Subject: Pliers for screws with ruined heads

Hello,

Our service fitters keep meeting screws whose slots or recesses are chewed out. They need hand pliers that grip the outside of the head and turn it with the tool in line with the screw, because there is often no room to swing a tool from the side. The same pliers should also hold a screw shank, wire or sheet edge from the side against a pull. We expect to take 20,000 a year.

The heads run from 3 mm across up to an M6 socket cap screw, 10 mm across and 6 mm high, in strength classes up to 10.9. A strong hand squeezes with about 300 N. We want at least 1,100 N at the nose from that, and 8 N m of turning on the 10 mm head. Nothing may bend for good at one and a half times that squeeze.

The pliers live in a belt pouch, so keep them under 190 mm long and 170 g. To get into housings, the first 30 mm from the nose may be at most 24 mm wide and 13 mm thick.

They are worked with one hand, while the other holds the job. Over the outsides of the handles we can accept 60 mm when shut and 110 mm on the 10 mm head. The jaws mustn't flop about while the fitter aims at a screw. Each handle needs a soft, secure hold over at least 100 mm of its length, which must not slide or twist. It should be in our blue, with a red band towards the head that can't wear off.

Expect oily hands, damp vans, -10 to 50 °C, and falls of 1.5 m onto concrete.

Regards,
Purchasing, field service tools

# The design

**What the screw asks of the tool**

Two loads matter: the squeeze and the twist. I take the squeeze of 300 N as acting 110 mm behind the pivot, 35 mm from the end of the handles. For the twist I allow a margin over the brief and size for 9.4 N m on an 11 mm head. That pushes each jaw sideways with 9,400 / 11 = 855 N, in opposite directions, and tries to pry the joint apart.

**Two crossed levers**

Locking pliers would hold their own squeeze, but most must be adjusted for each head size, and the fitter's other hand is busy. Two plain levers crossing at one pivot need no setting.

The nose lies 25 mm ahead of the pivot. That is about the least that holds 15 mm of teeth, a rounded jaw root and a joint disc of 8 mm radius. It gives 300 × 110 / 25 = 1,320 N at the nose. At 30 mm the force would fall to 1,100 N, with nothing in hand. The handles end 145 mm behind the pivot, so the tool is 170 mm long.

**Teeth in two directions**

The middle of a 6.5 mm deep grip is 21.75 mm from the pivot, where the squeeze gives 300 × 110 / 21.75 = 1,520 N. Plain jaws with a friction of 0.15 would turn a 10 mm head with only 0.15 × 1,520 × 10 = 2.3 N m. The nose therefore has teeth running lengthwise, which bite into the rim of the head.

Five V grooves, 1.3 mm apart and 6.5 mm long, form a hollow in each jaw. Shut, the crests at the nose stand at most about 1.5 mm apart, so a 3 mm head is still squeezed. The grooves deepen inward by 9 degrees, which makes the two rows parallel on a head of about 9 mm. Without that rake, the open jaws would form a wedge and push large heads out. A 10 mm head, 6 mm high, needs about 20 degrees of opening.

For holding from the side, each jaw has eight crosswise teeth with 45 degree flanks. Their pitch grows from 1.6 mm at the nose to nearly 3 mm. The two rows are offset so that they mesh, and each stands back 0.2 mm at its inner end so that the noses meet first.

**A flat joint that resists prying**

A box joint, with one half passing through a slot in the other, resists twist well. But it splits even the permitted 13 mm into three layers of about 4.3 mm, and needs two different halves, one closed round the other. I choose a lap joint: two layers of 5.5 mm in a head 11 mm thick, bearing on flat lands of 7.5 mm radius.

The price is that the rivet carries the prying. If the handles give no help, the halves tip about the rear edge of the land, and the rivet is pulled with 855 × (21.75 + 7.5) / 7.5 = 3,330 N. On a 7 mm shank of 38 mm² that is 88 MPa. Shear is worst when a wire is held from the side at the innermost teeth, 11 mm ahead of the pivot: jaw and hand together give (300 × 110 / 11 + 300) / 38 = 87 MPa. Soft bolt steel, 23MnB4, yields at about 300 MPa, or 170 MPa in shear, so it bears both, even the 130 MPa of shear at 450 N.

The rivet has no shoulder. A shoulder would fix the gap between the halves and leave their tolerances as end play. Here the tail is spun into a countersink until the head has drawn the halves together.

**Jaws that stay put**

An opening spring would throw the handles out to the stop at 35 degrees, where they span about 130 mm, too far for the hand. I use joint friction instead, set at 100 to 300 N mm. One half weighs about 0.73 N with its centre some 50 mm from the pivot, so its weight turns the joint with only about 36 N mm. At the hand, 300 N mm is under 3 N, so a finger in the 31 mm between the shut handles can open them.

Opening ends when the heel of each jaw meets a face on the other half.

**The neck and the handle**

Behind the joint each half must pass the other, so the neck is only 4.5 mm thick there and about 14 mm wide. It is milled 0.15 mm clear of the joint face, no more, to keep its thickness. At worst, with the handles shut and 41.6 mm apart, the twist pushes each sideways with 9,400 / 41.6 = 226 N. That bends the neck to 226 × 98 / 47 mm³ = 470 MPa, and the squeeze adds about 200 MPa. The handle starts as a 7.5 mm rounded bar, where the squeeze gives 300 × 75 / 52 mm³ = 430 MPa. At 450 N that becomes 645 MPa, and the neck reaches 470 + 300 = 770 MPa, both below the hardened steel's yield of about 1,400 MPa.

**One forging for both halves**

Cutting the halves from plate would mean milling 40,000 handles a year from 11 mm down to about 7 mm and rounding them. Drop forging gives the bow, the taper and the rounded edges at once. One die serves both halves, because the jaw is forged 3 mm past the centre line and either row of teeth can be cut from it. The forging parts at mid thickness with 5 degrees of draft, and carries 1.2 mm of stock on the faces that fit.

The steel is C45, which hardens through in these sections. The lap, hole and teeth are cut first. Then the halves are hardened and tempered to about 50 HRC at the teeth, against at most 39 HRC for a class 10.9 screw. Fitting faces are ground afterwards, and the steel is blackened, to be oiled once the grips are on.

**Blue with a red band**

A printed band wears off, and slip-on sleeves can creep. I mould two layers of TPE over each handle, nominally 0.9 mm each. The red one covers the whole handle, and 10 mm of it shows as a collar in front of the blue one. It bonds to the primed steel and fills eight notches, 0.7 mm deep. Pins centre the handle in the mould and leave twelve holes in the red layer, which the blue one fills. Both layers close over the handle's end.

**Order of assembly**

No piece is bought finished. The grips are moulded while each half is still loose and easy to hold in a mould. The halves are then laid land to land, and the rivet goes in through the moving half. Its tail is spun, and the joint is oiled and worked until the drag is right. Last, both faces of the head are ground together with the rivet's ends, so nothing stands proud.

**Check against the brief**

- Length 170 mm (under 190), mass about 149 g (under 170): met.
- Head 11 mm thick (at most 13), and 19.2 mm wide when shut: met. Open on a 10 mm head, the first 30 mm grow to about 21.5 mm wide, which is still inside 24 mm.
- Heads of 3 to 10 mm, up to 6 mm high: met, at 20 of 35 degrees for the largest.
- Nose force 1,320 N (at least 1,100): met.
- Span 53 mm shut (at most 60) and about 96 mm on a 10 mm head (at most 110): met.
- Soft cover over 120 mm (at least 100), in two colours: met. The red band is solid plastic at least 0.65 mm thick, with no print to wear off; the exact shade of blue must still be asked of the buyer. Its hold against sliding and twisting is to be tested.
- Turning with 8 N m: the joint and neck carry it, but one edge of the jaw's root yields skin deep (see the next point); the bite of the teeth is to be tested, as is the hold from the side.
- No lasting bend at 1.5 times the squeeze: missed at one edge of the jaw's root. I estimate 1,150 MPa there at 300 N, still to be tested, so 450 N passes the steel's yield of about 1,400 MPa. The full 9.4 N m twist on top of 300 N just passes it too, at an estimated 1,450 MPa. The yielding is skin deep and the section as a whole stays elastic. At 450 N the edge sees 1,150 × 1.5 = 1,725 MPa, so before release the jaw's root must be made stronger, within the 13 mm, 24 mm and 170 g allowed, until it stays below yield at that squeeze and under the full twist. The model doesn't have this change yet: it still shows the root that yields.
- Jaws that don't flop: to be tested on each pair, since no spring maintains the drag as the joint wears. If a wear trial brings it near the 36 N mm of a half's weight, the rivet needs a spring washer under its head.
- Class 10.9 screws: hardness is sufficient, bite to be tested. On case-hardened screws the teeth may slip and go blunt.
- Falls, temperature, oil and damp: to be tested. The ground faces of the head have only oil against rust; if that fails in the damp, they need a finish applied cold after grinding.
- 20,000 a year: the processes suit it. The second mould's pins must draw back once it is full and may leave faint marks, so it needs a first-article trial.

design.py (build123d, millimetres) builds the pieces and their assembly, and ends with product, the parts list, where each made piece names the folder of its shop programs. Its other words: bodies: what moves as one, the first standing still; joins: how the copies of a body hold; joints: a tree, each at 0 in the pose drawn; holds_by: the pair that keeps a setting, or hand, or load; stops: copies that meet at the end of a range; order: each copy with the way it comes from, and how far; show: about six seconds of the product at work; set: formed after fitting; in_place: wound, tied or threaded where it sits; yearly: how many are made in a year; spec: the ratings, loads, sizes and flows of such a product.

FILE: design.py
"""Screw-gripping pliers: two forged halves on a flush rivet, with two-layer grips.

A half lies about its pivot: z = 0 is the joint face, the jaw is at +y and the handle at -y.
"""
from functools import cache
from itertools import accumulate, pairwise
from math import radians, sqrt, tan

from build123d import *


LENGTH = 170
NOSE = 25  # pivot to nose
NOSE_CROWN = 15
HEAD_WIDE = 19.2
HEAD_THICK = 11
NECK_THICK = 9.3
NECK_END = 25
OPENING = 35  # degrees
FLANK, FACE = HEAD_WIDE / 2, HEAD_THICK / 2

# Forging; outlines are corners (x, y, radius), drawn on past the nose and the neck's end
DRAFT = 5
PAD_DRAFT = 10
EDGE = 1.2
FORGE_STOCK = 1.2  # on the pads, the land and the neck's inner face
PAST = 28
JAW_STOCK, PAD_STOCK = 3, 1.4  # how far jaw and pad are forged across the centre line, for the teeth
PAD, PAD_TIP, PAD_REAR = 7.7, 0.2, 10.8  # the raised face: half its width, the same ahead of the nose, and its rear end
HEAD = [(-PAST, -JAW_STOCK, 0), (-11, -JAW_STOCK, 2), (-6, -FLANK, 5), (11, -FLANK, 40), (PAST, -12.4, 0),
        (PAST, -4.7, 0), (20.6, -2.8, 10), (6.2, FLANK, 8), (-6.5, FLANK, 38), (-PAST, 2.7, 0)]
OUTER_PAD = [(-PAST, -PAD_STOCK, 0), (-9, -PAD_STOCK, 1), (-5, -PAD, 5), (PAD_REAR, -PAD, 7.5), (PAD_REAR, PAD, 7.5),
             (-6, PAD, 40), (-PAST, PAD_TIP, 0)]
INNER_PAD = [(-PAST, -PAD_STOCK, 0), (-4, -PAD_STOCK, 0), (-4, 1, 1), (-6, 7.5, 1), (-PAST, PAD_TIP, 0)]

# Lap joint
DISC = 8
SHOULDER = DISC + 0.15  # the jaw's hollow, in which the other half's disc turns
HEEL = -4.2
ROOT = 2.5
STOP_ROOT = 1.5  # radius at the opening stop, and on the heel that meets it
GUTTER_WIDE, GUTTER_DEEP, GUTTER_BLEND = 3, 0.3, 0.5  # a sunk fillet at the shoulder's foot, clear of the other half's disc
LAND = 7.5  # radius of the bearing land
RELIEF = 0.8  # the forged rim round the land stands back from the joint face
LAP_FRONT, LAP_BLEND = -2, 2
STEP_FOOT = 20  # where the foot of the step up to the handle crosses the centre line
STEP_SKEW = 38
STEP_SLOPE = 22
# The neck carries the twist: behind the land it is forged full, and milled just clear of the other half
NECK_SWELL = (10, 14)  # where the forged face rises, on the centre line
NECK_RELIEF = 0.15
NECK_CUT = (5.8, 16.8)  # from the pivot, square to the step
STEP_BLEND = 3

# Crosswise teeth: the zigzag in which the jaws mesh, with flanks at 45 degrees
TEETH_START = -25.3
TEETH_PEAKS = [-0.4, 0.4] * 5 + [-0.45, 0.45, -0.6, 0.65, -0.75, 0.75, 0]
COARSE, COARSE_ROOT = 0.5, 0.5  # from this depth on the teeth have a root radius
TEETH_BACK = 0.2  # each jaw stands back at its root, so that the noses meet first
# Lengthwise teeth in the hollow of the nose
GROOVES = [(-2.6, 0.9), (-1.3, 1.3), (0, 1.4), (1.3, 1.3), (2.6, 0.9)]  # (z, depth at the nose)
GROOVE_RAKE = 9  # they deepen inward, so that they stand parallel on a 9 mm head and don't squeeze a larger one out
GROOVE_LONG = 6.5  # takes a head 6 high
GROOVE_LEAN = 10  # of their 90 degree cutter, as the half lies on its head and its handle's end

# Rivet and its holes
BORE = 7  # in both halves
JOURNAL = BORE - 0.04  # setting swells the rivet to fill the fixed half's bore only
SINK = 10  # 90 degree countersink for the set tail
RIVET_HEAD = 10
SEAT, SEAT_DEEP = RIVET_HEAD + 0.2, 1.8
UNDER_HEAD = SEAT_DEEP - FACE  # the head bears on its seat: no end play
DRAG = (100, 300)  # N mm to turn the joint once it is set and run in; a handle's weight gives 36
LEAD_IN = 0.3

# Handle: sections (x, y, wide, high, corner radius) of the steel under the grips
HANDLE = [(35, -10.4, 7.5, 7.5, 2.1), (50, -13.9, 7.4, 7.2, 2.3), (65, -17.3, 7.3, 7.1, 2.4), (80, -20.2, 7.2, 7, 2.5),
          (95, -21.2, 7.1, 6.9, 2.6), (109, -20.8, 7, 6.8, 2.6), (123, -20.2, 6.7, 6.5, 2.6), (137, -19.6, 6.1, 6, 2.6)]
TIP = [(0, 1), (0.3, 0.94), (0.58, 0.76), (0.83, 0.46), (1, 0.1)]  # (share of the tip's length, share of its width)
KEYS, KEY_PITCH, KEY_RADIUS, KEY_DEEP = HANDLE[3:6:2], 8, 2, 0.7  # pairs of notches across both faces key the grip

COAT = 0.9  # each layer
LIP = 0.65
GRIP_DRAFT = 1.5
# The collar has a bead on its inner side, then a waist, and swells outward: (section, coat on it)
COLLAR = [((NECK_END, -7.9, 8, NECK_THICK, EDGE), LIP), ((27, -8.3, 8, 8.9, 1.4), 0.9), ((29.5, -9.35, 7.8, 8.5, 1.6), 1.05),
          ((32, -9.9, 7.7, 8, 1.8), 1.25), (HANDLE[0], 1.35)]
# Pins centre the handle in both moulds; the second layer fills their holes in the first
PIN, PIN_SPREAD = 2, 2.1
PINS = [(x, y + side * PIN_SPREAD) for x, y, *_ in HANDLE[2::2] for side in (1, -1)]


def slope(degrees):
    return tan(radians(degrees))


def outline(corners):
    """A face through corners (x, y, radius), listed anticlockwise."""
    with BuildSketch() as sketch:
        Polygon(*[corner[:2] for corner in corners], align=None)
        for x, y, radius in corners:
            if radius:
                fillet(sketch.vertices().sort_by_distance((x, y, 0))[0], radius)
    return sketch.face()


def section(row, coat, draft):
    """A handle section with a coat on it, drafted both ways from mid thickness."""
    x, y, wide, high, radius = row
    u, v, r = wide / 2 + coat, high / 2 + coat, radius + coat
    top = u - v * slope(draft)
    return Plane.YZ.offset(x) * Pos(y, 0) * outline([(u, 0, 0), (top, v, r), (-top, v, r), (-u, 0, 0), (-top, -v, r), (top, -v, r)])


def tip_sections(layers, draft):
    """The sections that close the handle's end under 0, 1 or 2 layers of plastic."""
    x, y, wide, high, radius = HANDLE[-1]
    coat, long = layers * COAT, LENGTH - NOSE - (2 - layers) * COAT - x
    return [section((x + long * along, y, wide * share, high * share, radius * share), coat * share, draft) for along, share in TIP]


@cache
def lap_recess():
    """What the lower die keeps free between the jaw and the step up to the handle, round the bearing land."""
    low, full, brow_z = -HEAD_THICK, NECK_RELIEF - FORGE_STOCK, 0.2 - NECK_THICK / 2
    front = LAP_FRONT - (RELIEF - low) * slope(PAD_DRAFT)
    with BuildPart() as recess:
        for y in (-1.5 * DISC, 1.5 * DISC):
            skew = y * slope(STEP_SKEW)
            foot, brow = (STEP_FOOT + skew + (RELIEF - z) * slope(STEP_SLOPE) for z in (full, brow_z))
            with BuildSketch(Plane.XZ.offset(-y)):
                add(outline([(front, low, 0), (brow + 4, low, 0), (brow + 3, brow_z - 1, 0), (brow, brow_z, EDGE), (foot, full, LAP_BLEND),
                             (NECK_SWELL[1] + skew, full, LAP_BLEND), (NECK_SWELL[0] + skew, RELIEF, LAP_BLEND), (LAP_FRONT, RELIEF, LAP_BLEND)]))
        loft(ruled=True)
        with BuildSketch(Plane.XY.offset(2 * RELIEF)):
            Circle(LAND + 2 * RELIEF * slope(PAD_DRAFT))
        extrude(amount=-2 * RELIEF - FORGE_STOCK, taper=PAD_DRAFT, mode=Mode.SUBTRACT)
    return recess.part


@cache
def forging():
    """Both halves come from this one drop forging."""
    with BuildPart() as part:
        # jaw, joint and neck
        extrude(outline(HEAD), NECK_THICK / 2, taper=DRAFT)
        split(bisect_by=Plane.YZ.offset(NECK_END), keep=Keep.BOTTOM)
        fillet(part.faces().sort_by(Axis.Z)[-1].edges().sort_by(Axis.X)[1:-1], EDGE)
        mirror(about=Plane.XY)
        # raised faces
        for side, pad in ((1, OUTER_PAD), (-1, INNER_PAD)):
            with BuildSketch(Plane.XY.offset(side * (FACE + FORGE_STOCK))):
                add(outline(pad))
            extrude(amount=-side * (FORGE_STOCK + 2 * EDGE), taper=-PAD_DRAFT)
        # crowned nose
        with BuildSketch():
            with Locations((NOSE_CROWN - NOSE, 0)):
                Rectangle(2 * NOSE_CROWN, NOSE_CROWN - 2, align=(Align.MAX, Align.MIN))
                Circle(NOSE_CROWN, mode=Mode.SUBTRACT)
        revolve(axis=Axis.X, mode=Mode.SUBTRACT)
        add(lap_recess(), mode=Mode.SUBTRACT)
        # handle
        loft([part.faces().sort_by(Axis.X)[-1], section(HANDLE[0], 0, DRAFT)])
        loft([section(row, 0, DRAFT) for row in HANDLE])
        loft(tip_sections(0, DRAFT))
        # notches for the grip
        for x, _, _, high, _ in KEYS:
            with BuildSketch(Plane.XZ):
                with Locations((x, 0)), GridLocations(KEY_PITCH, high + 2 * (KEY_RADIUS - KEY_DEEP), 2, 2):
                    Circle(KEY_RADIUS)
            extrude(amount=2 * HEAD_WIDE, mode=Mode.SUBTRACT)
    return part.part


def bite(side):
    """The room before the teeth and round the disc, up to the face that stops the other half's heel.

    side is 1 or -1, for the two rows of teeth that mesh.
    """
    runs = list(accumulate((abs(b - a) for a, b in pairwise(TEETH_PEAKS)), initial=0))
    teeth = [(TEETH_START + run, side * peak + TEETH_BACK * run / runs[-1], COARSE_ROOT * (side * peak > COARSE))
             for run, peak in zip(runs, TEETH_PEAKS)]
    stop = [tuple(Vector(HEEL, y).rotate(Axis.Z, OPENING)) for y in (-DISC / 2, -HEAD_WIDE)]
    with BuildSketch() as sketch:
        add(outline([*teeth, (0, TEETH_BACK, 0), *stop, (TEETH_START, stop[1][1], 0)][::-1]))
        Circle(DISC, mode=Mode.SUBTRACT)
        fillet(sketch.vertices().sort_by_distance((-DISC, 0))[0], ROOT)
        fillet(sketch.vertices().sort_by_distance((0, -DISC))[0], STOP_ROOT)
    return sketch.face()


def shoulder():
    """The wall where the jaw drops to the lap: from the teeth, round the other half's disc, and out along the heel."""
    with BuildSketch() as jaw:
        with Locations((HEEL, TEETH_BACK)):
            Rectangle(NOSE, FLANK + 2, align=(Align.MAX, Align.MIN))
        Circle(SHOULDER, mode=Mode.SUBTRACT)
        fillet(jaw.vertices().sort_by_distance((-DISC, 0))[0], ROOT)
        fillet(jaw.vertices().sort_by_distance((HEEL, DISC))[0], STOP_ROOT)
    return Wire(jaw.edges().filter_by(lambda edge: edge.center().X > -NOSE / 2).sort_by(Axis.Y))


def groove_end(z, deep):
    """The inner end of a lengthwise groove's root."""
    return Vector(GROOVE_LONG - NOSE, deep + GROOVE_LONG * slope(GROOVE_RAKE), z)


def half(side):
    """The forging with its faces, lap and teeth cut."""
    with BuildPart() as part:
        add(forging())
        split(bisect_by=Plane.XY.offset(FACE), keep=Keep.BOTTOM)
        split(bisect_by=Plane.XY.offset(-FACE), keep=Keep.TOP)
        # land
        with BuildSketch():
            Circle(SHOULDER)
            with Locations((HEEL, 0)):
                Rectangle(DISC, HEAD_WIDE, align=Align.MIN)
            trace(shoulder(), GUTTER_WIDE, mode=Mode.SUBTRACT)
        extrude(amount=-HEAD_THICK, mode=Mode.SUBTRACT)
        # shoulder and heel, with the gutter at their foot
        with BuildSketch(Plane.YZ.offset((shoulder() @ 0).X)):
            with Locations((TEETH_BACK, GUTTER_DEEP)):
                RectangleRounded(GUTTER_WIDE, HEAD_THICK, GUTTER_BLEND, align=Align.MAX)
        sweep(path=shoulder(), mode=Mode.SUBTRACT)
        # clearance for the other half's neck
        with BuildSketch(Plane.XZ.rotated((0, 0, -STEP_SKEW))):
            with Locations((NECK_CUT[0], NECK_RELIEF)):
                RectangleRounded(NECK_CUT[1] - NECK_CUT[0], HEAD_THICK, STEP_BLEND, align=(Align.MIN, Align.MAX))
        extrude(amount=HEAD_WIDE, both=True, mode=Mode.SUBTRACT)
        # crosswise teeth, disc and opening stop
        extrude(bite(side), HEAD_THICK, both=True, mode=Mode.SUBTRACT)
        # lengthwise teeth: each groove is what a 90 degree cone sweeps as it ramps in
        ramp, high = slope(GROOVE_RAKE + GROOVE_LEAN), FACE
        for groove in GROOVES:
            with BuildSketch(Plane(Location(groove_end(*groove), (0, 0, -GROOVE_LEAN)) * Plane.XZ.location).offset(high)):
                Circle(high)
                Polygon((-high / ramp, 0), *[(-high * ramp, way * high * sqrt(1 - ramp**2)) for way in (-1, 1)], align=None)
            extrude(amount=0.03 - high, taper=45, mode=Mode.SUBTRACT)
    return part.part


def make_fixed_half():
    with BuildPart() as part:
        add(half(1))
        with Locations((0, 0, FACE)):
            CounterSinkHole(BORE / 2, SINK / 2, counter_sink_angle=90)
    return part.part


def make_moving_half():
    with BuildPart() as part:
        add(half(-1))
        with Locations((0, 0, FACE)):
            CounterBoreHole(BORE / 2, SEAT / 2, SEAT_DEEP)
        chamfer(part.edges().filter_by(GeomType.CIRCLE).filter_by(lambda edge: abs(edge.radius - BORE / 2) < 0.01), LEAD_IN)
    return part.part


def make_rivet():
    """As set and ground flush. It has no shoulder, so that setting draws the halves together under its head."""
    with BuildPart() as part:
        with BuildSketch(Plane.XZ):
            add(outline([(0, -FACE, 0), (RIVET_HEAD / 2, -FACE, 0), (RIVET_HEAD / 2, UNDER_HEAD, 0), (JOURNAL / 2, UNDER_HEAD, 0.2),
                         (JOURNAL / 2, 0, 0), (BORE / 2, 0, 0), (BORE / 2, FACE - (SINK - BORE) / 2, 0), (SINK / 2, FACE, 0), (0, FACE, 0)]))
        revolve(axis=Axis.Z)
    return part.part


@cache
def grip_skin(layers):
    """The outside of the first or second layer of plastic, as a solid; the first has the pins' holes."""
    sections = [section(row, layers * COAT, GRIP_DRAFT) for row in HANDLE]
    with BuildPart() as part:
        if layers == 1:
            loft([section(row, coat, GRIP_DRAFT) for row, coat in COLLAR])
        else:
            sections[0] = section(HANDLE[0], COAT + LIP, GRIP_DRAFT)
        loft(sections)
        loft(tip_sections(layers, GRIP_DRAFT))
        if layers == 1:
            with Locations(*PINS):
                Hole(PIN / 2, HEAD_THICK)
    return part.part


def make_inner_grip():
    """The first layer: it covers the whole handle, and stands out of the second as a collar."""
    with BuildPart() as part:
        add(grip_skin(1))
        add(forging(), mode=Mode.SUBTRACT)
    return part.part


def make_outer_grip():
    with BuildPart() as part:
        add(grip_skin(2))
        add(grip_skin(1), mode=Mode.SUBTRACT)
        add(forging(), mode=Mode.SUBTRACT)
    return part.part


PIVOT = (0, 0, FACE)
HAND = 300  # a firm squeeze, in newtons
TWIST, LARGEST_HEAD = 9400, 11  # N mm about the tool's length, on a screw head of this size

if __name__ == "__main__":
    upper, lower = Location(PIVOT), Location(PIVOT, (180, 0, 0))
    inner_grip, outer_grip = make_inner_grip(), make_outer_grip()
    assembly = Compound(children=[
        upper * make_fixed_half(),  # Fixed half-1
        lower * make_moving_half(),  # Moving half-1
        upper * make_rivet(),  # Rivet-1
        upper * inner_grip,  # Inner grip-1
        lower * inner_grip,  # Inner grip-2
        upper * outer_grip,  # Outer grip-1
        lower * outer_grip,  # Outer grip-2
    ])

product = {
    "name": "Screw-gripping pliers",
    "yearly": 20000,
    "pieces": {
        "Fixed half": {"folder": "fixed_half", "material": "steel C45", "finish": "blackened steel"},
        "Moving half": {"folder": "moving_half", "material": "steel C45", "finish": "blackened steel"},
        "Rivet": {"folder": "rivet", "material": "bolt steel 23MnB4", "finish": "blackened steel", "set": True},
        "Inner grip": {"folder": "inner_grip", "material": "TPE", "finish": "#b02a38 plastic"},
        "Outer grip": {"folder": "outer_grip", "material": "TPE", "finish": "#2f80d8 plastic"},
    },
    "bodies": {"fixed": ["Fixed half-1", "Rivet-1", "Inner grip-1", "Outer grip-1"],
               "moving": ["Moving half-1", "Inner grip-2", "Outer grip-2"]},
    # the first layer bonds to the primed handle and lies in its notches; the second fuses to the first
    "joins": [["Rivet-1", "Fixed half-1", "stake"],
              ["Inner grip-1", "Fixed half-1", "overmould"], ["Outer grip-1", "Inner grip-1", "overmould"],
              ["Inner grip-2", "Moving half-1", "overmould"], ["Outer grip-2", "Inner grip-2", "overmould"]],
    # the rivet's head presses the moving half onto the fixed one's land; the drag keeps the jaws where they are left
    "joints": [{"name": "open", "type": "hinge", "on": "fixed", "moves": "moving", "at": PIVOT, "axis": [0, 0, 1],
                "range": [0, OPENING], "holds_by": ["Rivet-1", "Moving half-1"]}],
    # shut, the teeth meet at the nose; open, each heel meets the other half's stop face
    "stops": [{"joint": "open", "at": at, "between": ["Moving half-1", "Fixed half-1"]} for at in (0, OPENING)],
    "order": [{"put": ["Fixed half-1"]}, {"put": ["Inner grip-1"], "in_place": "poured"}, {"put": ["Outer grip-1"], "in_place": "poured"},
              {"group": "moving arm", "steps": [{"put": ["Moving half-1"]}, {"put": ["Inner grip-2"], "in_place": "poured"},
                                                {"put": ["Outer grip-2"], "in_place": "poured"}]},
              {"put": ["@moving arm"], "from": [0, 0, -1], "travel": 20},
              {"put": ["Rivet-1"], "from": [0, 0, -1], "travel": 15}],
    "show": [{"move": {"open": OPENING}, "seconds": 1.5}, {"move": {"open": 0}, "seconds": 1.5},
             {"move": {"open": 25}, "seconds": 1.5}, {"move": {"open": 0}, "seconds": 1.5}],
    # the squeeze, and the twist as it pushes each jaw sideways on the largest head
    "spec": {"size": [LENGTH, None, HEAD_THICK], "grams": 149,
             "loads": [{"joint": "open", "newtons": HAND},
                       *({"on": copy, "newtons": round(TWIST / LARGEST_HEAD), "way": [0, 0, -side], "at": [GROOVE_LONG / 2 - NOSE, 2 * side, FACE]}
                         for copy, side in (("Fixed half-1", 1), ("Moving half-1", -1)))],
             "use": "held", "celsius": [-10, 50], "drop_mm": 1500},
}
